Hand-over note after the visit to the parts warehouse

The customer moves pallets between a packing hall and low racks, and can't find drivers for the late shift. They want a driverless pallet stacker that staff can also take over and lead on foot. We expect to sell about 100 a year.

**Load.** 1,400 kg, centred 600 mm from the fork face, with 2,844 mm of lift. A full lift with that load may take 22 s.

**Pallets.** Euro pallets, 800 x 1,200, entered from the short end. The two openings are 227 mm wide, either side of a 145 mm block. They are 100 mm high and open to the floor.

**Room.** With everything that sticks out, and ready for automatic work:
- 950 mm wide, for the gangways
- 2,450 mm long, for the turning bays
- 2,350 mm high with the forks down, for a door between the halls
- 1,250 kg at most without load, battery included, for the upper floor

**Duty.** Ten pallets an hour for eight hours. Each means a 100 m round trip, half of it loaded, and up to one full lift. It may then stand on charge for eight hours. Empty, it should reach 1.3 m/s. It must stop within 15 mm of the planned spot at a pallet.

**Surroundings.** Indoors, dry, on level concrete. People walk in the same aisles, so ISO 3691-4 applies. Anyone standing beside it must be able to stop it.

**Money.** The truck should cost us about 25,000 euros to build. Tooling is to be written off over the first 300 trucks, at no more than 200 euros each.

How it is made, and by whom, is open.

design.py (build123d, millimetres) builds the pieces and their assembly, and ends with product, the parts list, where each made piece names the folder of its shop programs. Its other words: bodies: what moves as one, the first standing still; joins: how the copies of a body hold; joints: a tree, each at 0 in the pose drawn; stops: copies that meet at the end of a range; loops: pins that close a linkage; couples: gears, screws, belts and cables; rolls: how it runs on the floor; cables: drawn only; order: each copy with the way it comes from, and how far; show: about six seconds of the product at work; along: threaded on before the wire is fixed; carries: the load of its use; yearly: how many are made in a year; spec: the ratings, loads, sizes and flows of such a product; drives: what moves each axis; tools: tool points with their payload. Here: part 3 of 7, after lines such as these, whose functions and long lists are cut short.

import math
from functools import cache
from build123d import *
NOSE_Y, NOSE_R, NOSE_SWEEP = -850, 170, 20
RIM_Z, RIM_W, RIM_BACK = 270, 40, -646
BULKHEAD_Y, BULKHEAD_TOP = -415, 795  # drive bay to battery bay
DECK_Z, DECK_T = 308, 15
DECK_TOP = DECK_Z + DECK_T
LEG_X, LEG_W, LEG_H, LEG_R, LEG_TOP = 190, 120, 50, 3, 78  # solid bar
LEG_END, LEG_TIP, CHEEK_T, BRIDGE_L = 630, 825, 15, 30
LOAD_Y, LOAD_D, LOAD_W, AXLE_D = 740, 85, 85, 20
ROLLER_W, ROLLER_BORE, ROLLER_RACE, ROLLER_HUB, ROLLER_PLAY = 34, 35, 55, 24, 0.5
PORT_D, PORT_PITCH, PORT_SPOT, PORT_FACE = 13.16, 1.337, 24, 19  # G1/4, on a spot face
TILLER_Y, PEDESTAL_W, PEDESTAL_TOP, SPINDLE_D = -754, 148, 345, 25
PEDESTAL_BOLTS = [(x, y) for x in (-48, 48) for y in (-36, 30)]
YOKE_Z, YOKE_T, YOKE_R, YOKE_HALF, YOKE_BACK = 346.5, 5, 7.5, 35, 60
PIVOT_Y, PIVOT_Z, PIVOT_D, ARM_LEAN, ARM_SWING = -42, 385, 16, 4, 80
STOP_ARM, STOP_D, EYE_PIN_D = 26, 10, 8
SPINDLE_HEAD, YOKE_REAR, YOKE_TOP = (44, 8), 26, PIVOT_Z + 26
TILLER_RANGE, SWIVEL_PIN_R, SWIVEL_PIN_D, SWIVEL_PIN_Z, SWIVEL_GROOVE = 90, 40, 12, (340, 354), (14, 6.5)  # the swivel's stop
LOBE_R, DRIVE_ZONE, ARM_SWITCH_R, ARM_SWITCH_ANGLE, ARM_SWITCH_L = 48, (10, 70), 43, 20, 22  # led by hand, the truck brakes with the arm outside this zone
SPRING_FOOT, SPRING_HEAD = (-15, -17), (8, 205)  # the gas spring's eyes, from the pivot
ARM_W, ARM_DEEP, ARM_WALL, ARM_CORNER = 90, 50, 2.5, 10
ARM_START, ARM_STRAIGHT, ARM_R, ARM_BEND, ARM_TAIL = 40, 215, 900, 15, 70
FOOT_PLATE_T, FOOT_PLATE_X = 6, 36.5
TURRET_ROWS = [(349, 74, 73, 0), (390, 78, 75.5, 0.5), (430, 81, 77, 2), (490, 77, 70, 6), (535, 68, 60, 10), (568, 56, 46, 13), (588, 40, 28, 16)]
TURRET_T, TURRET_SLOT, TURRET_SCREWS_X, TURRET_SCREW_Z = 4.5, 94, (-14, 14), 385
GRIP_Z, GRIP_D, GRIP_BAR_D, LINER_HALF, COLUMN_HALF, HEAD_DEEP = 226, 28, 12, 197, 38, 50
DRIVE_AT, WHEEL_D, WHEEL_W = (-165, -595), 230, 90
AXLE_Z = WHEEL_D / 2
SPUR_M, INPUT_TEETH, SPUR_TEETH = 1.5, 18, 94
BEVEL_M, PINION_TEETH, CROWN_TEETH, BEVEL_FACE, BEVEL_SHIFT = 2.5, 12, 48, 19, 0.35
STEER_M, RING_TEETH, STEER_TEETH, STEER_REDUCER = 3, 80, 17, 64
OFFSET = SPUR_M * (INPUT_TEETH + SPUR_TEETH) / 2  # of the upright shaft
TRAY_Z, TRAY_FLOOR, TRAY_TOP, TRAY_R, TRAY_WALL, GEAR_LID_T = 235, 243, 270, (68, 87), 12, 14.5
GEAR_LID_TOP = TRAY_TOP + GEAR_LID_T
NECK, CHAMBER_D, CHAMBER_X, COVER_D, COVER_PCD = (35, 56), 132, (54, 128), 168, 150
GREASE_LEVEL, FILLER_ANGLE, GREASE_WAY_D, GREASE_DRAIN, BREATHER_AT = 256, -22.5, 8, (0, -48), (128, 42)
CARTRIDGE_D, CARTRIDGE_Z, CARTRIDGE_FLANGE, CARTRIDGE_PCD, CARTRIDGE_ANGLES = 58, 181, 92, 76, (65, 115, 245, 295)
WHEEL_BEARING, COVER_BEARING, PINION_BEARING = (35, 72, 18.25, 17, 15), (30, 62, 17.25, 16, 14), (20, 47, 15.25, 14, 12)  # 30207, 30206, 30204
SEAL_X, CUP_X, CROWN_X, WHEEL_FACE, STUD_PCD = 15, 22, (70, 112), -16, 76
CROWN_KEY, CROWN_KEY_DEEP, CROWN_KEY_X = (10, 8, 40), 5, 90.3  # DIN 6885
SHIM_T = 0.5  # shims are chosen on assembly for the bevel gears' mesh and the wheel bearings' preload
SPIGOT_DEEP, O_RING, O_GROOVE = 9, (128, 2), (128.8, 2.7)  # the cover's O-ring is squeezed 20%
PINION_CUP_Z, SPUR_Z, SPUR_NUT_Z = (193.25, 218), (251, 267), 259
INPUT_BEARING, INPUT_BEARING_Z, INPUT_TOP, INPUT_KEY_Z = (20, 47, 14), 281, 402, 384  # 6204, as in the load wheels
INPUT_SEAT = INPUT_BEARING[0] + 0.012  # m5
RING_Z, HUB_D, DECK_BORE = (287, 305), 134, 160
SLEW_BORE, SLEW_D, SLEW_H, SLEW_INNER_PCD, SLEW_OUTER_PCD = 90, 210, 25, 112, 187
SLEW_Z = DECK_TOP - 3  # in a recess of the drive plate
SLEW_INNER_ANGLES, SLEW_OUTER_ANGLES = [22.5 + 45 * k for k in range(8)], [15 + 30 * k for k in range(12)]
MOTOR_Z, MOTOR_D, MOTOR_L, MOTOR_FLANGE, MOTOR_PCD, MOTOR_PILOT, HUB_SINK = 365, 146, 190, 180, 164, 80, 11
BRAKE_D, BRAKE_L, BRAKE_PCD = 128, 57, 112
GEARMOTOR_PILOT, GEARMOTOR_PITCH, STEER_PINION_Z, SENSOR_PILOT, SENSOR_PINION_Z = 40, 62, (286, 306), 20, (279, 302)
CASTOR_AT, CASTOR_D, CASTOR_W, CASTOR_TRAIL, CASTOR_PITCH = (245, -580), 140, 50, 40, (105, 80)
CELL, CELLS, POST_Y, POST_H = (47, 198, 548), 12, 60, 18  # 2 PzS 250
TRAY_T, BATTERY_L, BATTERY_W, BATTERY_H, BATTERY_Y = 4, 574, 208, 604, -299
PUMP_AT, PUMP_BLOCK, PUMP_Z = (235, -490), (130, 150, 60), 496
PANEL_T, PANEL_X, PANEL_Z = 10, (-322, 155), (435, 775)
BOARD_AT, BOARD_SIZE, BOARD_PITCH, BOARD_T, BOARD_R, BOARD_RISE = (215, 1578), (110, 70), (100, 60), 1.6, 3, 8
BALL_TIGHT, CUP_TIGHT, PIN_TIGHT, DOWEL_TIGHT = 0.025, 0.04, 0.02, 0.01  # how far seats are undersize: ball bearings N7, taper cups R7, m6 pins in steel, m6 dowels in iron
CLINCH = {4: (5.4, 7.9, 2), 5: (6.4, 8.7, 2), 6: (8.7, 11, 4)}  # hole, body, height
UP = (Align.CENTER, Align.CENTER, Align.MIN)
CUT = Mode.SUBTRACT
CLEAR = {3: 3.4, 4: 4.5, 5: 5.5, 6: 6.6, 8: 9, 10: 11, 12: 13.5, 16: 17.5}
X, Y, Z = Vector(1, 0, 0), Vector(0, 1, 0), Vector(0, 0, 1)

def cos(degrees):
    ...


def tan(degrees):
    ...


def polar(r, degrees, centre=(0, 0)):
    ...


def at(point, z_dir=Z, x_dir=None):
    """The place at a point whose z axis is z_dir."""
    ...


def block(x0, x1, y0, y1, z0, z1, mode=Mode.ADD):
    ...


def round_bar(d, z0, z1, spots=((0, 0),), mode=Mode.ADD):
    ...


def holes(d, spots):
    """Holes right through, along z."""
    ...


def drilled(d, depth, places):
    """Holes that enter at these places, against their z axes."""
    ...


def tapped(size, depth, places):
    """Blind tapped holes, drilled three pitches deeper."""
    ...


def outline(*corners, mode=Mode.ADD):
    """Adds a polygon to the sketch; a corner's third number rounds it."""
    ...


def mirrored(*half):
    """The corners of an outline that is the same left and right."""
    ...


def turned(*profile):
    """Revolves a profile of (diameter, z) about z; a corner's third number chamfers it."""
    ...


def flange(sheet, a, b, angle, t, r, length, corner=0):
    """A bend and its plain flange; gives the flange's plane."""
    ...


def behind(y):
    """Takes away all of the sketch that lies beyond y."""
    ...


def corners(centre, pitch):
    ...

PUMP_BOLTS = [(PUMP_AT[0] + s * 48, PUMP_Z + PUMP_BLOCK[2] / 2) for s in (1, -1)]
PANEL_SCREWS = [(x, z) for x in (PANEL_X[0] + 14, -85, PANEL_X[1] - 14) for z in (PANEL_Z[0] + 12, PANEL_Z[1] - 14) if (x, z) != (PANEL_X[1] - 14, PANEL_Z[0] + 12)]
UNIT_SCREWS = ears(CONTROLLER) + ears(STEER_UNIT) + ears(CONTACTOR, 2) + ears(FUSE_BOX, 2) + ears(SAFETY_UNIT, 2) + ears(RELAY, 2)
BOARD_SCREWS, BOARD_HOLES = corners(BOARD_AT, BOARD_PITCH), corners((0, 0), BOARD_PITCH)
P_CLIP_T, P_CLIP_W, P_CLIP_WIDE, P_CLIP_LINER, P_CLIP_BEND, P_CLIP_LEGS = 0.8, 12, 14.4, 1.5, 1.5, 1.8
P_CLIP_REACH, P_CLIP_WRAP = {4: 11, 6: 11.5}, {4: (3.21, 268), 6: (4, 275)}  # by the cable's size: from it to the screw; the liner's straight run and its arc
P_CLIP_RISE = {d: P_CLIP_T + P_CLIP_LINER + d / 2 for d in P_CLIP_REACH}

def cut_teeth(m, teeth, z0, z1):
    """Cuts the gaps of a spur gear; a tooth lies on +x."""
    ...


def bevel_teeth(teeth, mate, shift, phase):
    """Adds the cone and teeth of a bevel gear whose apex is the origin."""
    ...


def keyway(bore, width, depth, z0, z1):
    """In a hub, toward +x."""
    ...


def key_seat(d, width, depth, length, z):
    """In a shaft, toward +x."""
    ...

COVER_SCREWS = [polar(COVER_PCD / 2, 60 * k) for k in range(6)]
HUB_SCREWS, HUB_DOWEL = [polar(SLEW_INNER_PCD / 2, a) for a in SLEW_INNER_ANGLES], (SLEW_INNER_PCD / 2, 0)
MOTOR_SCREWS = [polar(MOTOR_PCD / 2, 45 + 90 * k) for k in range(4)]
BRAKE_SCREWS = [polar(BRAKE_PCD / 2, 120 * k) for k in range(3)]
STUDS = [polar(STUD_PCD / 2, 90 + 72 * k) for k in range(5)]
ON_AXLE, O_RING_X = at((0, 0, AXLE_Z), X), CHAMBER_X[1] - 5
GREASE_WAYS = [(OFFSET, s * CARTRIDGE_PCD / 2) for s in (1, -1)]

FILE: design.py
@cache
def make_side_cover():
    mouth, seat, cup, spigot = CHAMBER_X[1], CROWN_X[1] + COVER_BEARING[2] + SHIM_T, COVER_BEARING[1] - CUP_TIGHT, CHAMBER_D - 0.05
    root, (near, far) = O_GROOVE[0], (O_RING_X - O_GROOVE[1] / 2, O_RING_X + O_GROOVE[1] / 2)
    with BuildPart() as cover:
        turned((cup, seat - 14.5, 0.5), (78, seat - 14.5, 1), (78, mouth - SPIGOT_DEEP), (spigot, mouth - SPIGOT_DEEP, 0.7), (spigot, near), (root, near), (root, far), (spigot, far), (spigot, mouth),
               (COVER_D, mouth), (COVER_D, mouth + 10, 1), (76, mouth + 10), (70, mouth + 21, 1), (0, mouth + 21), (0, mouth + 14), (50, mouth + 14), (50, seat), (cup, seat))
        holes(CLEAR[8], COVER_SCREWS)
        holes(10, [GREASE_DRAIN])
    return cover.part


@cache
def make_wheel_shaft():
    cone, end = CUP_X + WHEEL_BEARING[2] - WHEEL_BEARING[3], CROWN_X[1] + COVER_BEARING[3] - 0.5
    with BuildPart() as shaft:
        turned((0, WHEEL_FACE - 11), (44.95, WHEEL_FACE - 11, 1), (44.95, WHEEL_FACE), (98, WHEEL_FACE, 0.5), (98, WHEEL_FACE + 14, 1), (40, WHEEL_FACE + 14), (40, cone, 1), (WHEEL_BEARING[0], cone),
               (WHEEL_BEARING[0], CROWN_X[0] - 2, 1), (32, CROWN_X[0] - 2), (32, CROWN_X[1] - 1, 0.5), (COVER_BEARING[0], CROWN_X[1] - 1), (COVER_BEARING[0], end, 1), (0, end))
        holes(13, STUDS)
        key_seat(32, CROWN_KEY[0], CROWN_KEY_DEEP, CROWN_KEY[2], CROWN_KEY_X)
        tapped(10, 24, [Pos(0, 0, end)])
    return shaft.part


@cache
def make_crown_spacer():
    long = CROWN_X[0] - CUP_X - WHEEL_BEARING[2] - SHIM_T
    with BuildPart() as spacer:
        turned((35.2, 0, 0.5), (44, 0, 0.5), (44, long, 0.5), (35.2, long, 0.5))
    return spacer.part


@cache
def make_end_washer():
    with BuildPart() as washer:
        turned((CLEAR[10], 0), (38, 0, 0.5), (38, 5, 0.5), (CLEAR[10], 5))
    return washer.part


@cache
def make_pinion_cartridge():
    d, seat, top = CARTRIDGE_D - 0.04, PINION_BEARING[1] - CUP_TIGHT, TRAY_FLOOR + 5
    with BuildPart() as cartridge:
        turned((seat, CARTRIDGE_Z, 0.5), (d, CARTRIDGE_Z, 1), (d, TRAY_FLOOR), (CARTRIDGE_FLANGE, TRAY_FLOOR, 0.5), (CARTRIDGE_FLANGE, top, 0.5), (seat, top, 0.5),
               (seat, PINION_CUP_Z[1]), (41, PINION_CUP_Z[1]), (41, PINION_CUP_Z[0]), (seat, PINION_CUP_Z[0]))
        with Locations(*[(*polar(CARTRIDGE_PCD / 2, a), top) for a in CARTRIDGE_ANGLES]):
            CounterSinkHole(CLEAR[6] / 2, 6.75, 5, 90)
        holes(GREASE_WAY_D, [(x - OFFSET, y) for x, y in GREASE_WAYS])
    return cartridge.part


SPUR_HUB_Z = PINION_CUP_Z[1] + PINION_BEARING[2]
SPUR_KEY_Z = (SPUR_HUB_Z + SPUR_NUT_Z) / 2


@cache
def make_spur_wheel():
    tip = SPUR_M * (SPUR_TEETH + 2)
    with BuildPart() as wheel:
        turned((20, SPUR_HUB_Z, 0.5), (32, SPUR_HUB_Z, 1), (32, SPUR_Z[0]), (tip, SPUR_Z[0]), (tip, SPUR_Z[1]), (40, SPUR_Z[1]), (40, SPUR_NUT_Z), (20, SPUR_NUT_Z))
        keyway(20, 6, 2.8, SPUR_HUB_Z, SPUR_NUT_Z)
        cut_teeth(SPUR_M, SPUR_TEETH, *SPUR_Z)
    return wheel.part


@cache
def make_input_shaft():
    tip, low, high, clip = SPUR_M * (INPUT_TEETH + 2), SPUR_Z[0] - 1, SPUR_Z[1] + 1, INPUT_BEARING_Z + INPUT_BEARING[2]
    with BuildPart() as shaft:
        turned((0, low), (tip, low), (tip, high), (23, high), (23, INPUT_BEARING_Z), (INPUT_SEAT, INPUT_BEARING_Z), (INPUT_SEAT, clip), (19, clip), (19, clip + 1.3), (INPUT_SEAT, clip + 1.3),
               (INPUT_SEAT, MOTOR_Z - 20), (19, MOTOR_Z - 18), (19, INPUT_TOP, 1), (0, INPUT_TOP))
        key_seat(19, 6, 3.5, 28, INPUT_KEY_Z)
        cut_teeth(SPUR_M, INPUT_TEETH, low, high)
    return shaft.part


RING_TOP = SLEW_Z + 10


@cache
def make_ring_gear():
    """The steering gear; its hub carries the input shaft's bearing and seal."""
    tip, pilot, seat = STEER_M * (RING_TEETH + 2), SLEW_BORE - 0.04, INPUT_BEARING_Z + INPUT_BEARING[2]
    with BuildPart() as gear:
        turned((INPUT_BEARING[1], GEAR_LID_TOP, 0.5), (HUB_D, GEAR_LID_TOP), (HUB_D, RING_Z[0]), (tip, RING_Z[0]), (tip, RING_Z[1]), (HUB_D, RING_Z[1]), (HUB_D, SLEW_Z, 1), (pilot, SLEW_Z), (pilot, RING_TOP, 1),
               (35, RING_TOP, 0.5), (35, RING_TOP - 7), (28, RING_TOP - 7), (28, seat + 8), (41, seat + 8), (41, seat), (INPUT_BEARING[1], seat))
        holes(CLEAR[8], HUB_SCREWS)
        holes(8, [HUB_DOWEL])
        cut_teeth(STEER_M, RING_TEETH, *RING_Z)
    return gear.part


@cache
def make_motor_flange():
    seat, pilot = SLEW_Z + SLEW_H, SLEW_BORE - 0.04
    with BuildPart() as plate:
        turned((40, seat - 8), (pilot, seat - 8, 1), (pilot, seat), (HUB_D, seat), (HUB_D, seat + 2), (MOTOR_FLANGE, seat + 2, 1), (MOTOR_FLANGE, MOTOR_Z, 1), (MOTOR_PILOT, MOTOR_Z, 0.5), (MOTOR_PILOT, MOTOR_Z - 4), (40, MOTOR_Z - 4))
        with Locations(*[(*spot, MOTOR_Z) for spot in HUB_SCREWS]):
            CounterBoreHole(CLEAR[8] / 2, 7.5, HUB_SINK)
        holes(8, MOTOR_SCREWS)
    return plate.part


@cache
def make_steering_pinion():
    tip, (low, high) = STEER_M * (STEER_TEETH + 2), STEER_PINION_Z
    with BuildPart() as pinion:
        turned((28, low), (tip, low), (tip, high), (14, high, 0.5), (14, low + 4), (28, low + 4))
        keyway(14, 5, 2.3, low + 4, high)
        cut_teeth(STEER_M, STEER_TEETH, low, high)
    return pinion.part


@cache
def make_sensor_pinion():
    tip, (low, high), teeth = STEER_M * (STEER_TEETH + 2), SENSOR_PINION_Z, RING_Z[0] + 3
    with BuildPart() as pinion:
        turned((10, low), (26, low, 0.5), (26, teeth), (tip, teeth), (tip, high), (10, high, 0.5))
        keyway(10, 3, 1.4, low, high)
        cut_teeth(STEER_M, STEER_TEETH, teeth, high)
    return pinion.part


@cache
def make_load_axle():
    with BuildPart() as axle:
        turned((0, -LEG_W / 2), (AXLE_D - 0.02, -LEG_W / 2, 1), (AXLE_D - 0.02, LEG_W / 2, 1), (0, LEG_W / 2))
    return axle.part


WHEEL_SPACER_T = (LEG_W - 2 * CHEEK_T - LOAD_W) / 2 - 0.1


@cache
def make_wheel_spacer():
    with BuildPart() as spacer:
        turned((AXLE_D + 0.2, 0), (28, 0), (28, WHEEL_SPACER_T), (AXLE_D + 0.2, WHEEL_SPACER_T))
    return spacer.part


# Battery tray and electrical panel

@cache
def make_tray_wall():
    """A long side and an end; two make the tray. Its +z side is the inside, and y the height."""
    t = r = TRAY_T
    start, fold = t - BATTERY_L / 2 + r, BATTERY_L / 2 - t - r
    with BuildPart() as wall:
        block(start - r - t, fold, 0, BATTERY_H, 0, t)
        flange(Plane.XY, (fold, BATTERY_H), (fold, 0), 90, t, r, BATTERY_W - 2 * t - r)
        drilled(30, t, [at((BATTERY_L / 2, BATTERY_H - 28, BATTERY_W / 2), X)])  # for the hoist
    return wall.part


@cache
def make_tray_floor():
    with BuildPart() as floor:
        with BuildSketch():
            RectangleRounded(BATTERY_L - 2 * TRAY_T, BATTERY_W - 2 * TRAY_T, TRAY_T)
        extrude(amount=TRAY_T)
    return floor.part


@cache
def make_controller_plate():
    with BuildPart() as plate:
        with BuildSketch():
            outline(*[(PANEL_X[i], PANEL_Z[j], 8) for i, j in ((0, 0), (1, 0), (1, 1), (0, 1))])
        extrude(amount=PANEL_T)
        holes(CLEAR[6], PANEL_SCREWS)
        holes(5, UNIT_SCREWS)
    return plate.part


@cache
def make_interface_board():
    with BuildPart() as board:
        with BuildSketch():
            RectangleRounded(*BOARD_SIZE, BOARD_R)
        extrude(amount=BOARD_T)
        holes(3.2, BOARD_HOLES)
    return board.part


# Tiller

PEDESTAL_BOSS, PEDESTAL_FOOT, PEDESTAL_PLATE, PEDESTAL_SINK = 50, 290, DECK_TOP + 3, 10
SPINDLE_FOOT = 262
STOP_PIN_AT, SPRING_PIN_AT = (PIVOT_Y + STOP_ARM, PIVOT_Z), (PIVOT_Y + SPRING_FOOT[0], PIVOT_Z + SPRING_FOOT[1])
YOKE_HOLES = [(PIVOT_D + 2, (PIVOT_Y, PIVOT_Z)), (STOP_D - PIN_TIGHT, STOP_PIN_AT), (EYE_PIN_D - PIN_TIGHT, SPRING_PIN_AT)]
HEAD_SCREWS = [(s * 22, -18) for s in (1, -1)]
HEAD_BUTTONS, BELLY_Z = [(-12, 238), (12, 238), (0, 205)], 258
BELLY_TRAVEL, BELLY_GUIDES, BELLY_GUIDE_D = 3.5, [(s * 26, -12) for s in (1, -1)], 5
CONSOLE_BACK, CONSOLE_DEEP, RAISED_FACE = 52, HEAD_DEEP / 2 - 1, (172, 256)
CONSOLE_SCREWS = [(s * x, y) for x, y in ((70, 145.5), (19, 266)) for s in (1, -1)]
CONSOLE_LUG_X, CONSOLE_LUG_W, CONSOLE_LUG_L, CONSOLE_LUG_PLAY = 55, 30, 12, 0.2  # two lugs under the console sit in the guard's seam, so that it can't turn on the grip bar
THROTTLE_D, THROTTLE_KEY = 30, (3.8, 2)
ARM_SWITCH_AT = polar(ARM_SWITCH_R, ARM_SWITCH_ANGLE, (PIVOT_Y, PIVOT_Z))
SWIVEL_GROOVE_END = 90 - TILLER_RANGE + math.degrees((SWIVEL_GROOVE[0] - SWIVEL_PIN_D - 0.2) / 2 / SWIVEL_PIN_R)


def pedestal_casting(stock=0.0):
    """Drafted both ways from the underside of its plate; stock lies on the four pads and at both ends of the boss."""
    half, front = PEDESTAL_W / 2, NOSE_Y - TILLER_Y
    plan = lambda inset: outline(*mirrored((half - inset, front + inset, 42 - inset), (half - inset, half - inset, half - inset)))
    with BuildPart() as casting:
        for z, inset in ((PEDESTAL_PLATE, 0), (PEDESTAL_TOP, 1)):
            with BuildSketch(Plane.XY.offset(z)):
                plan(inset)
        loft()
        fillet(casting.faces().sort_by(Axis.Z)[-1].edges(), 10)
        for z, inset in ((PEDESTAL_PLATE, 0), (RIM_Z + 0.5, 1.5)):
            with BuildSketch(Plane.XY.offset(z)):  # the skirt that shows on the nose
                x, wall = half - inset, 12 - 2 * inset
                outline(*mirrored((x, front + inset, 42 - inset), (x, front + 46 - inset), (x - wall, front + 46 - inset), (x - wall, front + inset + wall, 30 + inset)))
        loft()
        with Locations((0, 0, PEDESTAL_FOOT - stock)):
            Cone(PEDESTAL_BOSS / 2 - 1.5, PEDESTAL_BOSS / 2, PEDESTAL_PLATE - PEDESTAL_FOOT + stock, align=UP)
        with Locations(*[(x, y, DECK_TOP - stock) for x, y in PEDESTAL_BOLTS]):
            Cone(9.7, 10, PEDESTAL_PLATE - DECK_TOP + stock, align=UP)
        if stock:
            with Locations((0, 0, PEDESTAL_TOP)):
                Cone(22, 21, stock, align=UP)
    return casting.part


@cache
def make_tiller_pedestal():
    with BuildPart() as pedestal:
        add(pedestal_casting())
        holes(SPINDLE_D + 3, [(0, 0)])
        with Locations(*[(x, y, PEDESTAL_TOP) for x, y in PEDESTAL_BOLTS]):
            CounterBoreHole(CLEAR[8] / 2, 7.5, PEDESTAL_SINK)
        with BuildSketch(Plane.XY.offset(PEDESTAL_TOP)):
            SlotArc(Edge.make_circle(SWIVEL_PIN_R, start_angle=SWIVEL_GROOVE_END, end_angle=180 - SWIVEL_GROOVE_END), SWIVEL_GROOVE[0])
        extrude(amount=-SWIVEL_GROOVE[1], mode=CUT)
    return pedestal.part


CLIP_Z = PEDESTAL_FOOT - 1.7


@cache
def make_tiller_spindle():
    """Hollow for the tiller's cable; its head is welded on the yoke."""
    d, seat, (head, high) = SPINDLE_D - 0.05, YOKE_Z + YOKE_T, SPINDLE_HEAD
    with BuildPart() as spindle:
        turned((12, SPINDLE_FOOT), (d, SPINDLE_FOOT, 1), (d, CLIP_Z - 1.3), (23.9, CLIP_Z - 1.3), (23.9, CLIP_Z), (d, CLIP_Z), (d, seat), (head, seat), (head, seat + high, 1), (12, seat + high))
    return spindle.part


@cache
def make_swivel_stop():
    with BuildPart() as pin:
        round_bar(SWIVEL_PIN_D, *SWIVEL_PIN_Z)
    return pin.part


@cache
def make_tiller_yoke():
    t, r, base = YOKE_T, YOKE_R, Plane.XY.offset(YOKE_Z)
    side, front, rear, back, foot = YOKE_HALF - t - r, PIVOT_Y - 24, YOKE_REAR, YOKE_BACK - t - r, YOKE_Z + t + r
    with BuildPart() as yoke:
        block(-side, side, front, back, YOKE_Z, YOKE_Z + t)
        holes(SPINDLE_D + 0.2, [(0, 0)])
        holes(SWIVEL_PIN_D + 0.2, [(0, SWIVEL_PIN_R)])
        flange(base, (-side, back), (side, back), 90, t, r, TURRET_SCREW_Z + 12 - foot, 6)
        for a, b in (((side, rear), (side, front)), ((-side, front), (-side, rear))):
            flange(base, a, b, 90, t, r, YOKE_TOP - foot, 19)
        for d, spot in YOKE_HOLES:
            drilled(d, 2 * YOKE_HALF, [at((YOKE_HALF, *spot), X)])
        drilled(8, t, [at((-YOKE_HALF, *ARM_SWITCH_AT), -X)])
        drilled(5, t, [at((x, YOKE_BACK, TURRET_SCREW_Z), Y) for x in TURRET_SCREWS_X])
    return yoke.part

@cache
def make_arm_foot():
    """About the pivot; the stop pin runs in its slot, and its lobe passes the arm switch."""
    tongue, end = ARM_DEEP / 2 - ARM_CORNER - 1, math.degrees(0.15 / STOP_ARM)
    with BuildPart() as foot:
        with BuildSketch():
            Circle(LOBE_R)
            outline((0, 0), *[polar(2 * LOBE_R, ARM_SWITCH_ANGLE - ARM_LEAN - pitch) for pitch in DRIVE_ZONE], mode=Mode.INTERSECT)
            outline((-22, -37, 12), (37, -37, 36), (37, 12, 15), (22, ARM_START - 8, 8), (22, ARM_START), (tongue, ARM_START), (tongue, ARM_START + 55, 5), (-tongue, ARM_START + 55, 5), (-tongue, ARM_START), (-22, ARM_START))
            SlotArc(Edge.make_circle(STOP_ARM, start_angle=end - ARM_LEAN - ARM_SWING, end_angle=-ARM_LEAN - end), STOP_D + 0.3, mode=CUT)
        extrude(amount=FOOT_PLATE_T)
        holes(PIVOT_D - PIN_TIGHT, [(0, 0)])
    return foot.part


ARM_WINDOW_Z, ARM_WINDOW_D = 72, 24
# The top of the arm, from its pivot
ARM_END = Pos(0, ARM_R, ARM_STRAIGHT) * Rot(-ARM_BEND, 0, 0) * Pos(0, -ARM_R, ARM_TAIL)


@cache
def make_tiller_arm():
    with BuildPart() as arm:
        with BuildLine(Plane.YZ):
            Line((0, ARM_START), (0, ARM_STRAIGHT))
            curve = JernArc((0, ARM_STRAIGHT), (0, 1), ARM_R, -ARM_BEND)
            Line(curve @ 1, curve @ 1 + (curve % 1) * ARM_TAIL)
        with BuildSketch(Plane.XY.offset(ARM_START)):
            RectangleRounded(ARM_W, ARM_DEEP, ARM_CORNER)
            RectangleRounded(ARM_W - 2 * ARM_WALL, ARM_DEEP - 2 * ARM_WALL, ARM_CORNER - ARM_WALL, mode=CUT)
        sweep()
        drilled(EYE_PIN_D - PIN_TIGHT, ARM_W, [at((ARM_W / 2, *SPRING_HEAD), X)])
        drilled(ARM_WINDOW_D, 6, [at((0, -ARM_DEEP / 2, ARM_WINDOW_Z), -Y)])
        drilled(CLEAR[5], 6, [ARM_END * at((x, ARM_DEEP / 2, z), Y) for x, z in HEAD_SCREWS])
    return arm.part


def turret_body(rows, wall=0):
    with BuildPart() as body:
        for z, half_w, half_deep, y in rows:
            with BuildSketch(Plane((0, y, z), Y, Z)):
                with Locations(Rot(0, 0, 90)):
                    Ellipse(half_w - wall, half_deep - wall)
        loft()
    return body.part


def turret_outside():
    """Drafted both ways from its widest section."""
    return turret_body(TURRET_ROWS[:3]) + turret_body(TURRET_ROWS[2:])


def turret_core():
    """The hollow, less the pad that is screwed to the yoke, and the arm's opening; both run out into core prints."""
    low, waist, top = TURRET_ROWS[0][0], TURRET_ROWS[2][0], TURRET_ROWS[-1][0]
    with BuildPart() as core:
        add(turret_body([(low - 30, 70, 69, 0), *TURRET_ROWS[:3]], TURRET_T))
        add(turret_body([*TURRET_ROWS[2:-2], (top - 24, 55, 45, 13), (top - TURRET_T - 0.5, 39, 28, 16)], TURRET_T))
        for z, grow in ((low - 30, 0), (waist, 2.5), (top + 10, -0.5)):
            with BuildSketch(Plane.XY.offset(z)):
                outline(*mirrored((TURRET_SLOT / 2 + grow, -100 - grow), (TURRET_SLOT / 2 + grow, -20 + grow)))
        loft(ruled=True)
        block(-24, 24, YOKE_BACK, 90, low, TURRET_SCREW_Z + 14, mode=CUT)
    return core.part


TURRET_SINK_Y, TURRET_SINK_D = 76.5, 16


@cache
def make_tiller_turret():
    with BuildPart() as turret:
        add(turret_outside())
        add(turret_core(), mode=CUT)
        with Locations(*[at((x, TURRET_SINK_Y, TURRET_SCREW_Z), Y) for x in TURRET_SCREWS_X]):
            CounterSinkHole(CLEAR[5] / 2, TURRET_SINK_D / 2, 20, 90)
    return turret.part


# The head: moulded shells that meet at z = 0; y runs up the arm

GUARD_TIP, SHELL_T, SHELL_DRAFT, SPIGOT_L, HEAD_WAY_D = 22, 3, 1.5, 32, 16
BOWL = [(LINER_HALF, 160, 62), (110, 128, 160)]  # where the guard and the console meet


def drafted(half, deep, r, inset, square_below=-math.inf):
    """A moulded block on a mirrored outline; its top edges are rounded, but for those below a height."""
    with BuildPart() as body:
        with BuildSketch():
            outline(*mirrored(*half))
            if inset:
                offset(amount=-inset)
        extrude(amount=deep - inset)
        draft(body.faces().sort_by(Axis.Z)[1:-1], Plane.XY, SHELL_DRAFT)
        fillet(body.faces().sort_by(Axis.Z)[-1].edges().filter_by(lambda e: e.center().Y > square_below), r - inset)
    return body.part


def guard_body(inset=0):
    outer, top, spigot = LINER_HALF + GUARD_TIP, GRIP_Z + 20, ARM_W / 2 - ARM_WALL - 0.2
    half = [(ARM_W / 2, 0), (ARM_W / 2, 82, 58), (outer, 138, 78), (outer, top, GUARD_TIP / 2 - 0.5), (LINER_HALF, top, GUARD_TIP / 2 - 0.5), *BOWL]
    return drafted(half, HEAD_DEEP / 2, ARM_CORNER - 1, inset, 5) + drafted([(spigot, -SPIGOT_L), (spigot, 20)], ARM_DEEP / 2 - ARM_WALL - 0.1, ARM_CORNER - ARM_WALL, inset, 5 - SPIGOT_L)


@cache
def make_guard_shell():
    """Two alike make the hand guard."""
    floor = ARM_DEEP / 2 - ARM_WALL - 1
    with BuildPart() as shell:
        add(guard_body())
        add(guard_body(SHELL_T), mode=CUT)
        with Locations(*[(x, y, floor) for x, y in HEAD_SCREWS]):
            Cone(4, 4.3, 12, align=(Align.CENTER, Align.CENTER, Align.MAX))
        holes(3.8, HEAD_SCREWS)
        drilled(HEAD_WAY_D, 200, [at((0, 150, 0), Y)])
        with Locations(*[(s * CONSOLE_LUG_X, BOWL[1][1]) for s in (1, -1)]):
            Box(CONSOLE_LUG_W + 2 * CONSOLE_LUG_PLAY, CONSOLE_LUG_L, 2 * SHELL_T + CONSOLE_LUG_PLAY, mode=CUT)
        with Locations(*[at((s * (LINER_HALF + GUARD_TIP), GRIP_Z, 0), X * s) for s in (1, -1)]):
            CounterBoreHole(CLEAR[6] / 2, 6.5, GUARD_TIP - SHELL_T, GUARD_TIP + 1)
    return shell.part


def console_body(back, inset=0):
    """The back carries the lift, lower and horn buttons on a raised face, and has a well for each screw."""
    top, inner = GRIP_Z + 20, LINER_HALF - 20
    half = [*[(x, y + 0.3, r) for x, y, r in BOWL[::-1]], (LINER_HALF, top, 9), (inner, top, 9), (inner, 178, 36), (120, 163, 90), (COLUMN_HALF, 163, 24), (COLUMN_HALF, 284, 14)]
    with BuildPart() as body:
        add(drafted(half, CONSOLE_DEEP, 6, inset))
        if back:
            add(drafted([(COLUMN_HALF - 7, RAISED_FACE[0], 16), (COLUMN_HALF - 7, RAISED_FACE[1], 12)], CONSOLE_BACK, 8, inset))
        if not inset:
            root, tip, wide = BOWL[1][1] + 2, BOWL[1][1] - CONSOLE_LUG_L, CONSOLE_LUG_W / 2
            with BuildSketch() as lugs:
                for x in (CONSOLE_LUG_X, -CONSOLE_LUG_X):
                    outline((x - wide, root), (x - wide, tip, 4), (x + wide, tip, 4), (x + wide, root))
            extrude(lugs.sketch, SHELL_T)
            chamfer(body.edges().filter_by(Axis.X).group_by(Axis.Y)[0].group_by(Axis.Z)[-1], 0.8)
        if back or inset:  # the wells, their walls, or the front's bosses
            r, floor = 5 + 0.85 * inset * back, SHELL_T - inset
            with Locations(*[(*spot, floor) for spot in CONSOLE_SCREWS]):
                Cone(r, r + (CONSOLE_DEEP - floor) * tan(1), CONSOLE_DEEP - floor, align=UP, mode=CUT)
    return body.part


def console_shell(back, buttons):
    add(console_body(back))
    add(console_body(back, SHELL_T), mode=CUT)
    holes(12.2, buttons)
    drilled(HEAD_WAY_D, 30, [at((0, 150, 0), Y)])
    drilled(GRIP_BAR_D + 0.3, 2 * LINER_HALF, [at((LINER_HALF, GRIP_Z, 0), X)])
    drilled(THROTTLE_D + 0.2, 2 * COLUMN_HALF, [at((COLUMN_HALF, GRIP_Z, 0), X)])
    block(-COLUMN_HALF, COLUMN_HALF, GRIP_Z, GRIP_Z + THROTTLE_D / 2 + THROTTLE_KEY[1] + 0.3, 0, THROTTLE_KEY[0] / 2 + 0.1, mode=CUT)


@cache
def make_console_front():
    with BuildPart() as shell:
        console_shell(False, [(0, BELLY_Z)])
        with Locations(*CONSOLE_SCREWS):
            Cone(1.9, 1.7, CONSOLE_DEEP - SHELL_T, align=UP, mode=CUT)
        holes(BELLY_GUIDE_D + 0.6, [(x, BELLY_Z + y) for x, y in BELLY_GUIDES])
    return shell.part


@cache
def make_console_back():
    with BuildPart() as shell:
        console_shell(True, HEAD_BUTTONS)
        holes(5.2, CONSOLE_SCREWS)
    return shell.part


@cache
def make_grip_bar():
    with BuildPart() as bar:
        Cylinder(GRIP_BAR_D / 2, 2 * LINER_HALF)
        tapped(6, 16, [at((0, 0, s * LINER_HALF), Z * s) for s in (1, -1)])
    return bar.part


@cache
def make_butterfly():
    """A thumb wing for direction and speed, from its inner face."""
    with BuildPart() as wing:
        for z, (long, wide) in ((0, (58, 38)), (14, (60, 36)), (32, (34, 26))):
            with BuildSketch(Plane.XY.offset(z)):
                Ellipse(wide / 2, long / 2)
        loft()
        with Locations((0, 0, 22)), GridLocations(56, 29, 2, 2):
            Sphere(18, rotation=(90, 0, 0), mode=CUT)  # thumb hollows either side of a ridge
        holes(GRIP_BAR_D + 1, [(0, 0)])
        with BuildSketch():
            Circle(9.1)
            behind(8.1)
        extrude(amount=20, mode=CUT)
    return wing.part


@cache
def make_belly_button():
    """From its back; a push on it drives the truck away from the operator. It bottoms on the console, not on its switch."""
    with BuildPart() as cap:
        Box(2 * COLUMN_HALF - 8, 48, 20, align=UP)
        fillet(cap.edges().filter_by(lambda e: e.center().Z > 1), 9)
        round_bar(BELLY_GUIDE_D, -10, 0, BELLY_GUIDES)
        round_bar(18, 0, 2.5, mode=CUT)
        round_bar(8.2, 0, 14 - BELLY_TRAVEL, mode=CUT)
    return cap.part


# Standard parts

HEADS = {3: (5.5, 2.5), 4: (7, 3), 5: (8.5, 4), 6: (10, 5), 8: (13, 6), 10: (16, 8), 12: (18, 10)}  # ISO 4762: head, key
HEXAGONS = {10: (16, 6.4, 8.4), 12: (18, 7.5, 10.8), 16: (24, 10, 14.8)}  # across flats, bolt head, nut
# DIN 471, by the groove: lug, back, plier hole, lug's width, gap
CIRCLIPS = {9.6: (3.3, 1.8, 1.5, 3, 3), 13.4: (3.5, 2.1, 1.7, 3.4, 3.3), 19: (4, 2.6, 2, 4, 3.6), 23.9: (4.4, 3, 2, 4, 4.2), 28.6: (5, 3.5, 2, 4, 4.2), 33: (5.6, 3.9, 2.5, 5, 5)}
BUTTON_HEADS = {4: (7.6, 2.5), 5: (9.5, 3), 6: (10.5, 4), 8: (14, 5)}  # ISO 7380: head, key
SUNK_HEADS = {4: (8.96, 2.5), 5: (11.2, 3), 6: (13.44, 4), 12: (26.88, 8)}  # ISO 10642: head, key


def hexagon(flats, z0, z1, mode=Mode.ADD):
    with BuildSketch(Plane.XY.offset(z0)) as six:
        RegularPolygon(flats / 2, 6, major_radius=False)
    extrude(six.sketch, z1 - z0, mode=mode)


@cache
def make_cap_screw(d, length):
    with BuildPart() as screw:
        turned((0, -length), (d, -length, 0.5), (d, 0), (HEADS[d][0], 0), (HEADS[d][0], d, d / 10), (0, d))
        hexagon(HEADS[d][1], 0.45 * d, d, CUT)
    return screw.part


@cache
def make_button_screw(d, length):
    head, key = BUTTON_HEADS[d]
    with BuildPart() as screw:
        turned((0, -length), (d, -length, 0.5), (d, 0), (head, 0), (head, 0.1 * d), (0.85 * head, 0.32 * d), (0.45 * head, 0.55 * d), (0, 0.55 * d))
        hexagon(key, 0.2 * d, d, CUT)
    return screw.part


@cache
def make_sunk_screw(d, length):
    head, key = SUNK_HEADS[d]
    with BuildPart() as screw:
        turned((0, -length), (d, -length, 0.5), (d, (d - head) / 2), (head, 0), (0, 0))
        hexagon(key, -0.4 * d, 0, CUT)
    return screw.part


@cache
def make_hexagon_bolt(d, length):
    with BuildPart() as bolt:
        turned((0, -length), (d, -length, 0.6), (d, 0), (0, 0))
        hexagon(HEXAGONS[d][0], 0, HEXAGONS[d][1])
    return bolt.part


@cache
def make_set_screw(d, length):
    with BuildPart() as screw:
        turned((0, -length), (d, -length, 0.5), (d, 0), (0, 0))
        hexagon(d / 2, -0.6 * d, 0, CUT)
    return screw.part


@cache
def make_tapping_screw():
    with BuildPart() as screw:
        turned((0, -13), (1, -13), (4.8, -9.2), (4.8, 0), (9.1, 0), (9.1, 2.3), (6.1, 4), (0, 4))
    return screw.part


@cache
def make_shoulder_screw():
    with BuildPart() as screw:
        turned((0, -12), (6, -12, 0.5), (6, -4.5), (8, -4.5), (8, 0), (13, 0), (13, 5.5, 0.6), (0, 5.5))
        hexagon(4, 2.5, 6, CUT)
    return screw.part


@cache
def make_nut(d, flats, height):
    with BuildPart() as nut:
        hexagon(flats, 0, height)
        Hole(d / 2)
    return nut.part


@cache
def make_flange_nut():
    with BuildPart() as nut:
        turned((0, 0), (26, 0), (26, 1.8), (17, 4), (0, 4))
        hexagon(18, 0, 12)
        Hole(6)
    return nut.part


@cache
def make_clinch_nut(d):
    shank, body, height = CLINCH[d]
    with BuildPart() as nut:
        turned((d, -0.9), (shank, -0.9), (shank, 0), (body, 0), (body, height), (d, height))
    return nut.part


@cache
def make_ring(bore, outside, height):
    """A washer, sleeve or seal."""
    with BuildPart() as ring:
        turned((bore, 0), (outside, 0), (outside, height), (bore, height))
    return ring.part


@cache
def make_o_ring(bore, cord):
    with BuildPart() as ring:
        Torus((bore + cord) / 2, cord / 2)
    return ring.part


@cache
def make_dowel(d, length):
    with BuildPart() as pin:
        turned((0, 0), (d, 0, d / 10), (d, length, d / 10), (0, length))
    return pin.part


@cache
def make_stud():
    with BuildPart() as stud:
        turned((0, -40), (12, -40, 0.6), (12, -15), (13, -14), (13, 0), (18, 0), (18, 4, 1), (0, 4))
    return stud.part


@cache
def make_circlip(groove, t):
    lug, back, hole, wide, gap = CIRCLIPS[groove]
    inner, across = groove / 2, gap / 2 + wide / 2
    with BuildPart() as clip:
        with BuildSketch() as flat:
            with Locations((0, 0.2 * back)):
                Circle(inner + 0.8 * back)
            with Locations((-across, -0.6 * inner), (across, -0.6 * inner)):
                Rectangle(wide, inner + lug, align=(Align.CENTER, Align.MAX))
            Circle(inner + lug, mode=Mode.INTERSECT)
            Circle(inner, mode=CUT)
            Rectangle(gap, inner + 2 * lug, align=(Align.CENTER, Align.MAX), mode=CUT)
            fillet(flat.vertices(), 0.15 * back)
            down = math.sqrt((inner + lug - hole) ** 2 - across ** 2)
            with Locations((-across, -down), (across, -down)):
                Circle(hole / 2, mode=CUT)
        extrude(amount=t)
    return clip.part


@cache
def make_key(width, height, length):
    with BuildPart() as key:
        with BuildSketch():
            SlotOverall(length, width)
        extrude(amount=height)
    return key.part


@cache
def make_flanged_bush(bore, outside, length, flange_d):
    wall = (outside - bore) / 2
    with BuildPart() as bush:
        turned((bore + 0.04, wall - length), (outside, wall - length, 0.4), (outside, 0), (flange_d, 0), (flange_d, wall), (bore + 0.04, wall))
    return bush.part


@cache
def make_lip_seal(bore, outside, height):
    """Its open side is +z."""
    wall = (outside - bore) / 4
    with BuildPart() as seal:
        turned((bore, 0), (outside, 0), (outside, height), (outside - wall, height), (outside - wall, height / 3), (bore + wall, height / 3), (bore + wall, height - 1), (bore, height - 1))
    return seal.part


@cache
def make_inner_ring(bore, outside, width):
    """Of a sealed ball bearing."""
    land = bore + 0.32 * (outside - bore)
    with BuildPart() as ring:
        turned((bore, 0), (land, 0), (land, width / 2 - 3), (land - 3, width / 2), (land, width / 2 + 3), (land, width), (bore, width))
    return ring.part


@cache
def make_outer_ring(bore, outside, width):
    """With the balls and their seals."""
    inside, land = bore + 0.32 * (outside - bore) + 0.1, outside - 0.3 * (outside - bore)
    with BuildPart() as ring:
        turned((inside, 0.3), (land, 0.3), (land, 0), (outside, 0), (outside, width), (land, width), (land, width - 0.3), (inside, width - 0.3),
               (inside, width / 2 + 3), (inside - 3, width / 2), (inside, width / 2 - 3))
    return ring.part


def raceway(bore, outside, z):
    return 0.5 * bore + 0.5 * outside + 4 + 0.46 * z


@cache
def make_taper_cup(bore, outside, total, cone_w, cup_w):
    """Its back lies on z = 0."""
    with BuildPart() as cup:
        turned((raceway(bore, outside, 0), 0), (outside, 0, 1), (outside, cup_w), (raceway(bore, outside, cup_w), cup_w))
    return cup.part


@cache
def make_taper_cone(bore, outside, total, cone_w, cup_w):
    """With its rollers; its back lies at z = total."""
    rib, front = bore + 0.33 * (outside - bore), total - cone_w
    with BuildPart() as cone:
        turned((bore, front), (bore + 6, front), (bore + 6, front + 1), (raceway(bore, outside, front + 1) - 0.1, front + 1), (raceway(bore, outside, cup_w) - 0.1, cup_w), (rib, total - 1.5), (rib, total), (bore, total))
    return cone.part


@cache
def make_roller_hub():
    with BuildPart() as hub:
        turned((ROLLER_BORE, 0), (ROLLER_RACE - 10, 0), (ROLLER_RACE - 10, 4), (ROLLER_RACE, 4), (ROLLER_RACE, ROLLER_HUB - 4), (ROLLER_RACE - 10, ROLLER_HUB - 4), (ROLLER_RACE - 10, ROLLER_HUB), (ROLLER_BORE, ROLLER_HUB))
    return hub.part


@cache
def make_roller_tyre(d):
    race, mouth = ROLLER_RACE + 0.1, ROLLER_RACE - 7
    with BuildPart() as tyre:
        turned((mouth, 1), (d, 1, 1.5), (d, ROLLER_W, 1.5), (race, ROLLER_W), (race, ROLLER_HUB), (mouth, ROLLER_HUB), (mouth, ROLLER_HUB - 3.95), (race, ROLLER_HUB - 3.95), (race, 3.95), (mouth, 3.95))
    return tyre.part


ANCHOR_HEAD, VALVE_L = 24, 80


@cache
def make_chain_anchor(length):
    with BuildPart() as anchor:
        turned((0, -length), (16, -length, 1), (16, 0), (0, 0))
        block(-13, 13, -10, 10, 0, ANCHOR_HEAD)
        block(-7.5, 7.5, -10, 10, 8, ANCHOR_HEAD, mode=CUT)
        with Locations(at((0, 0, 15), X)):
            Cylinder(3, 30)
    return anchor.part


@cache
def make_burst_valve():
    """Its union lies behind the mast wall, where a spanner reaches the hose's nut and the second hexagon."""
    with BuildPart() as valve:
        turned((0, -12), (PORT_D, -12, 0.8), (PORT_D, 0), (16, 0), (16, VALVE_L, 1), (0, VALVE_L))
        hexagon(19, 0, 14)
        hexagon(19, VALVE_L - 18, VALVE_L - 10)
        Hole(3)
    return valve.part


@cache
def make_p_clip(d):
    """The band; the cable runs along y, and the screw stands at +x."""
    t, rise, end = P_CLIP_T, P_CLIP_RISE[d], P_CLIP_REACH[d] + 6
    loop, knee, upper = rise - t / 2, P_CLIP_BEND + t / 2, P_CLIP_LEGS - t / 2
    fall = math.degrees(math.asin((rise - upper - knee) / (loop + knee)))
    knee_x = (loop + knee) * cos(fall)
    with BuildPart() as band:
        with BuildLine(Plane.XZ) as path:
            Line((end, t / 2), (0, t / 2))
            CenterArc((0, rise), loop, -90, -270 - fall)
            CenterArc((knee_x, upper + knee), knee, 180 - fall, 90 + fall)
            Line((knee_x, upper), (end, upper))
        with BuildSketch(Plane((end, 0, t / 2), Y, -X)):
            Rectangle(P_CLIP_W, t)
        sweep(path=path.line)
        holes(5.3, [(P_CLIP_REACH[d], 0)])
        fillet(band.edges().filter_by(Axis.Z).group_by(Axis.X)[-1], 0.4 * P_CLIP_W)
    return band.part


@cache
def make_p_clip_liner(d):
    """A rubber channel that grips the band's edges; the screw presses its lips flat."""
    (run, arc), inner = P_CLIP_WRAP[d], P_CLIP_T + P_CLIP_LINER
    with BuildPart() as liner:
        with BuildSketch(Plane.YZ) as section:
            with Locations((0, (inner - 0.8) / 2)):
                Rectangle(P_CLIP_WIDE, inner + 0.8)
            with Locations((0, P_CLIP_T / 2)):
                Rectangle(P_CLIP_W + 0.1, P_CLIP_T + 0.1, mode=CUT)
            with Locations((0, -0.5)):
                Rectangle(P_CLIP_W - 4, 1.2, mode=CUT)
        extrude(amount=run)
        revolve(section.sketch, Axis((0, 0, P_CLIP_RISE[d]), Y), arc)
        split(bisect_by=Plane.XY)
    return liner.part


# Bought units of the drive

@cache
def make_slewing_outer_ring():
    track = (SLEW_INNER_PCD + SLEW_OUTER_PCD) / 2
    with BuildPart() as ring:
        turned((track + 0.5, 0), (SLEW_D - 0.04, 0, 1), (SLEW_D - 0.04, SLEW_H, 1), (track + 0.5, SLEW_H), (track + 0.5, SLEW_H / 2 + 6), (track + 12.2, SLEW_H / 2), (track + 0.5, SLEW_H / 2 - 6))
        with Locations(*[(*polar(SLEW_OUTER_PCD / 2, a), SLEW_H) for a in SLEW_OUTER_ANGLES]):
            CounterBoreHole(CLEAR[8] / 2, 7, 9)
    return ring.part


@cache
def make_slewing_inner_ring():
    track = (SLEW_INNER_PCD + SLEW_OUTER_PCD) / 2
    with BuildPart() as ring:
        turned((SLEW_BORE, 0, 1), (track, 0), (track, SLEW_H / 2 - 6), (track + 12, SLEW_H / 2), (track, SLEW_H / 2 + 6), (track, SLEW_H), (SLEW_BORE, SLEW_H, 1))
        holes(CLEAR[8], HUB_SCREWS)
    return ring.part


@cache
def make_bevel_pinion():
    """Its apex is the origin."""
    nut = SPUR_NUT_Z - AXLE_Z
    with BuildPart() as pinion:
        bevel_teeth(PINION_TEETH, CROWN_TEETH, BEVEL_SHIFT, 0)
        shoulder = PINION_CUP_Z[0] - PINION_BEARING[2] - SHIM_T - AXLE_Z
        turned((0, 55), (17, 55), (17, 61.6), (26, 61.6), (26, shoulder), (20, shoulder), (20, nut - 1, 0.5), (16, nut - 1), (16, nut + 9.5, 1), (0, nut + 9.5))
        key_seat(20, 6, 3.5, 20, SPUR_KEY_Z - AXLE_Z)
    return pinion.part


@cache
def make_crown_wheel():
    low, high = CROWN_X[0] - OFFSET, CROWN_X[1] - OFFSET
    with BuildPart() as crown:
        bevel_teeth(CROWN_TEETH, PINION_TEETH, -BEVEL_SHIFT, 180 / CROWN_TEETH)
        turned((0, low), (48, low, 1), (48, 20), (114, 20), (114, high - 2, 1), (40, high - 2), (40, high), (0, high))
        Hole(16)
        keyway(32, CROWN_KEY[0], 3.3, low, high)
    return crown.part


@cache
def make_wheel_centre():
    with BuildPart() as centre:
        turned((45, WHEEL_FACE), (176, WHEEL_FACE), (176, WHEEL_W / 2 - 2), (190, WHEEL_W / 2 - 2), (190, 2 - WHEEL_W / 2), (176, 2 - WHEEL_W / 2), (170, WHEEL_FACE - 12), (45, WHEEL_FACE - 12))
        holes(CLEAR[12], STUDS)
    return centre.part


@cache
def make_tyre(bore, d, width):
    with BuildPart() as tyre:
        turned((bore, -width / 2), (d, -width / 2, 3), (d, width / 2, 3), (bore, width / 2))
    return tyre.part


@cache
def make_load_wheel_core():
    seat, half, wide = INPUT_BEARING[1] - BALL_TIGHT, LOAD_W / 2, INPUT_BEARING[2]
    with BuildPart() as core:
        turned((seat, -half), (62, -half), (62, half), (seat, half), (seat, half - wide), (40, half - wide), (40, wide - half), (seat, wide - half))
    return core.part


MOTOR_STUDS = [(x, MOTOR_D / 2 + 12) for x in (-26, 0, 26)]
MOTOR_STUD_Z = MOTOR_L - 22


@cache
def make_motor_stator():
    with BuildPart() as stator:
        turned((0, -3), (MOTOR_PILOT - 0.04, -3, 0.5), (MOTOR_PILOT - 0.04, 0), (MOTOR_FLANGE, 0), (MOTOR_FLANGE, 12), (MOTOR_D, 12), (MOTOR_D, 36), (MOTOR_D - 6, 36), (MOTOR_D - 6, MOTOR_L - 40), (MOTOR_D, MOTOR_L - 40), (MOTOR_D, MOTOR_L, 3), (0, MOTOR_L))
        block(-40, 40, 55, MOTOR_D / 2 + 22, MOTOR_L - 75, MOTOR_STUD_Z - 14)
        round_bar(8, MOTOR_STUD_Z - 14, MOTOR_STUD_Z, MOTOR_STUDS)
        round_bar(81, 44, MOTOR_L - 34, mode=CUT)
        round_bar(30.1, -3, 44, mode=CUT)
        round_bar(20.1, 44, MOTOR_L, mode=CUT)
        holes(CLEAR[8], MOTOR_SCREWS)
        tapped(6, 16, [Pos(*spot, MOTOR_L) for spot in BRAKE_SCREWS])
    return stator.part


@cache
def make_motor_rotor():
    """Its hollow end takes the input shaft; brake and encoder sit on the other."""
    top = MOTOR_L + BRAKE_L
    with BuildPart() as rotor:
        turned((19, -2, 0.5), (30, -2), (30, 44.1), (80, 44.1), (80, MOTOR_L - 34.1), (20, MOTOR_L - 34.1), (20, top - 2), (10, top - 2), (10, top + 18, 0.5), (0, top + 18), (0, 40), (19, 40))
        keyway(19, 6, 2.8, -2, 40)
        block(0, 12.5, -3, 3, MOTOR_L + 6, MOTOR_L + 24)
    return rotor.part


@cache
def make_brake_body():
    with BuildPart() as body:
        turned((44, 0), (BRAKE_D, 0), (BRAKE_D, 9), (BRAKE_D - 4, 9), (BRAKE_D - 4, 25), (BRAKE_D, 25), (BRAKE_D, BRAKE_L, 2), (44, BRAKE_L), (44, 18), (98, 18), (98, 9), (44, 9))
        holes(6.4, BRAKE_SCREWS)
        tapped(3, 8, [Pos(0, s * 33, BRAKE_L) for s in (1, -1)])
    return body.part


@cache
def make_brake_disc():
    with BuildPart() as disc:
        turned((20, 5), (36, 5), (36, 9.1), (96, 9.1), (96, 17.9), (36, 17.9), (36, 25), (20, 25))
        keyway(20, 6, 2.8, 5, 25)
    return disc.part


@cache
def make_encoder_case():
    with BuildPart() as case:
        with BuildSketch():
            SlotOverall(76, 14, rotation=90)
        extrude(amount=3)
        turned((11, 0), (54, 0), (54, 22, 2), (0, 22), (0, 19), (11, 19), (11, 14), (44, 14), (44, 6), (11, 6))
        round_bar(11, 0, 4, mode=CUT)
        holes(CLEAR[3], [(0, s * 33) for s in (1, -1)])
    return case.part


@cache
def make_gearmotor_case():
    """From the deck's top."""
    with BuildPart() as case:
        with BuildSketch():
            RectangleRounded(76, 76, 7)
        extrude(amount=8)
        turned((0, -10), (GEARMOTOR_PILOT - 0.03, -10, 0.5), (GEARMOTOR_PILOT - 0.03, 4), (62, 4), (62, 82), (70, 84), (70, 200, 3), (54, 200), (54, 228, 3), (0, 228))
        round_bar(18.1, -10, 10, mode=CUT)
        round_bar(40, 10, 20, mode=CUT)
        holes(CLEAR[6], corners((0, 0), (GEARMOTOR_PITCH, GEARMOTOR_PITCH)))
    return case.part


@cache
def make_gearmotor_shaft():
    low, high = STEER_PINION_Z[0] - DECK_TOP, STEER_PINION_Z[1] - DECK_TOP
    with BuildPart() as shaft:
        turned((0, low + 1), (14, low + 1, 0.3), (14, low + 2.9), (13.4, low + 2.9), (13.4, low + 4), (14, low + 4), (14, high), (18, high), (18, 10.1), (39, 10.1), (39, 19.9), (0, 19.9))
        block(0, 9, -2.5, 2.5, low + 5, high - 1)
    return shaft.part


@cache
def make_angle_sensor_case():
    with BuildPart() as case:
        with BuildSketch():
            SlotOverall(62, 16, rotation=90)
        extrude(amount=3)
        turned((0, -6), (SENSOR_PILOT - 0.03, -6, 0.5), (SENSOR_PILOT - 0.03, 0), (38, 0), (38, 34, 2), (0, 34))
        round_bar(13.1, -6, 8, mode=CUT)
        round_bar(20, 8, 14, mode=CUT)
        holes(CLEAR[4], [(0, s * 25) for s in (1, -1)])
    return case.part


@cache
def make_angle_sensor_shaft():
    """With its 3 mm key, shoulder and circlip groove."""
    low, high = SENSOR_PINION_Z[0] - DECK_TOP, SENSOR_PINION_Z[1] - DECK_TOP
    with BuildPart() as shaft:
        turned((0, low - 3), (9.98, low - 3, 0.3), (9.98, low - 1.1), (9.6, low - 1.1), (9.6, low), (9.98, low), (9.98, high), (13, high), (13, 8.1), (19, 8.1), (19, 13.9), (0, 13.9))
        block(0, 6.2, -1.5, 1.5, low + 2, high - 1)
    return shaft.part


CASTOR_HEAD = CASTOR_D + 22


@cache
def make_castor_housing():
    """The plate and the spring's pot."""
    with BuildPart() as pot:
        with BuildSketch(Plane.XY.offset(DECK_Z - 8)):
            RectangleRounded(CASTOR_PITCH[0] + 30, CASTOR_PITCH[1] + 30, 12)
        extrude(amount=8)
        turned((30.1, CASTOR_HEAD + 0.1), (90, CASTOR_HEAD + 0.1, 2), (90, CASTOR_HEAD + 24), (76, CASTOR_HEAD + 28), (76, DECK_Z - 4), (0, DECK_Z - 4), (0, CASTOR_HEAD + 50), (60, CASTOR_HEAD + 50), (60, CASTOR_HEAD + 40), (30.1, CASTOR_HEAD + 40))
        holes(CLEAR[10], corners((0, 0), CASTOR_PITCH))
    return pot.part


@cache
def make_castor_fork():
    inner = CASTOR_W / 2 + 3
    with BuildPart() as fork:
        with BuildSketch(Plane.YZ):
            outline((38, CASTOR_HEAD - 2), (-42, CASTOR_HEAD - 2), (-CASTOR_TRAIL - 24, CASTOR_D / 2 - 20, 18), (20 - CASTOR_TRAIL, CASTOR_D / 2 - 20, 18), (38, CASTOR_HEAD - 30))
        extrude(amount=inner + 6, both=True)
        block(-inner, inner, -100, 100, 0, CASTOR_HEAD - 10, mode=CUT)
        turned((0, CASTOR_HEAD - 6), (88, CASTOR_HEAD - 6), (88, CASTOR_HEAD), (30, CASTOR_HEAD), (30, CASTOR_HEAD + 40.1), (59, CASTOR_HEAD + 40.1), (59, CASTOR_HEAD + 49.9), (0, CASTOR_HEAD + 49.9))
        with Locations(at((0, -CASTOR_TRAIL, CASTOR_D / 2), X)):
            Cylinder(10, 2 * inner + 22)
    return fork.part


@cache
def make_castor_wheel():
    hub = CASTOR_W / 2 + 2.9
    with BuildPart() as wheel:
        turned((20.1, -hub), (34, -hub), (34, -CASTOR_W / 2), (CASTOR_D, -CASTOR_W / 2, 5), (CASTOR_D, CASTOR_W / 2, 5), (34, CASTOR_W / 2), (34, hub), (20.1, hub))
    return wheel.part


# Bought units: hydraulics, battery and electrics

PUMP_PORTS = [(PUMP_AT[0] + s * PUMP_BLOCK[0] / 2, PUMP_AT[1] - 30, PUMP_Z + 15) for s in (1, -1)]
PUMP_TOP, PUMP_TIES = PUMP_Z + PUMP_BLOCK[2] + 190, corners((0, 0), (60, 124))
COIL_X, COIL_D, COIL_L, PRESSURE_AT, PRESSURE_L = 19, 32, 62, (-PUMP_BLOCK[0] / 2, -58, PUMP_Z + 44), 40


@cache
def make_pump_tank():
    with BuildPart() as tank:
        with BuildSketch(Plane.XY.offset(DECK_TOP + 6)):
            with Locations((22, -20)):
                RectangleRounded(200, 175, 25)
        extrude(amount=PUMP_Z - DECK_TOP - 26)
        fillet(tank.faces().filter_by(Axis.Z).edges(), 12)
        round_bar(110, PUMP_Z - 22, PUMP_Z)
        block(-45, 45, -72, 72, PUMP_Z - 16, PUMP_Z)
        drilled(6, 15, [Pos(*spot, PUMP_Z) for spot in PUMP_TIES])
        round_bar(36, PUMP_Z - 22, PUMP_Z - 4, [(92, -68)])  # filler and breather
    return tank.part


@cache
def make_valve_block():
    """Gear pump, filter, check and relief valves; the proportional lowering valve and, in line with it, a blocking valve that shuts without current; a pressure switch."""
    w, deep, h = PUMP_BLOCK
    back = BULKHEAD_Y - PUMP_AT[1]
    with BuildPart() as valves:
        block(-w / 2, w / 2, back - deep, back, PUMP_Z, PUMP_Z + h)
        with Locations(*[at((s * COIL_X, back - deep, PUMP_Z + h / 2), -Y) for s in (1, -1)]):
            Cylinder(COIL_D / 2, COIL_L, align=UP)
        with Locations(at(PRESSURE_AT, -X)):
            Cylinder(11, PRESSURE_L, align=UP)
        drilled(CLEAR[8], deep, [at((x - PUMP_AT[0], back, z), Y) for x, z in PUMP_BOLTS])
        holes(CLEAR[6], PUMP_TIES)
    return valves.part


@cache
def make_pump_motor():
    foot = PUMP_Z + PUMP_BLOCK[2]
    with BuildPart() as motor:
        turned((0, foot), (112, foot), (112, foot + 14), (114, foot + 14), (114, PUMP_TOP - 40), (110, PUMP_TOP - 40), (110, PUMP_TOP - 14, 6), (0, PUMP_TOP - 14))
        round_bar(8, PUMP_TOP - 14, PUMP_TOP, [(-30, 0), (-10, -30)])
        block(-45, 45, -72, 72, foot, foot + 8)
        holes(CLEAR[6], PUMP_TIES)
    return motor.part


@cache
def make_cell():
    t, w, h = CELL
    with BuildPart() as cell:
        Box(t - 0.3, w, h, align=UP)
        chamfer(cell.edges().filter_by(Axis.Z), 2)
        round_bar(26, h, h + POST_H, [(0, s * POST_Y) for s in (1, -1)])
        round_bar(32, h, h + POST_H - 2)  # vent plug
        tapped(10, 18, [Pos(0, s * POST_Y, h + POST_H) for s in (1, -1)])
    return cell.part


@cache
def make_cell_link():
    with BuildPart() as link:
        with BuildSketch():
            SlotCenterToCenter(CELL[0], 26)
        extrude(amount=5)
        holes(CLEAR[10], [(s * CELL[0] / 2, 0) for s in (1, -1)])
    return link.part
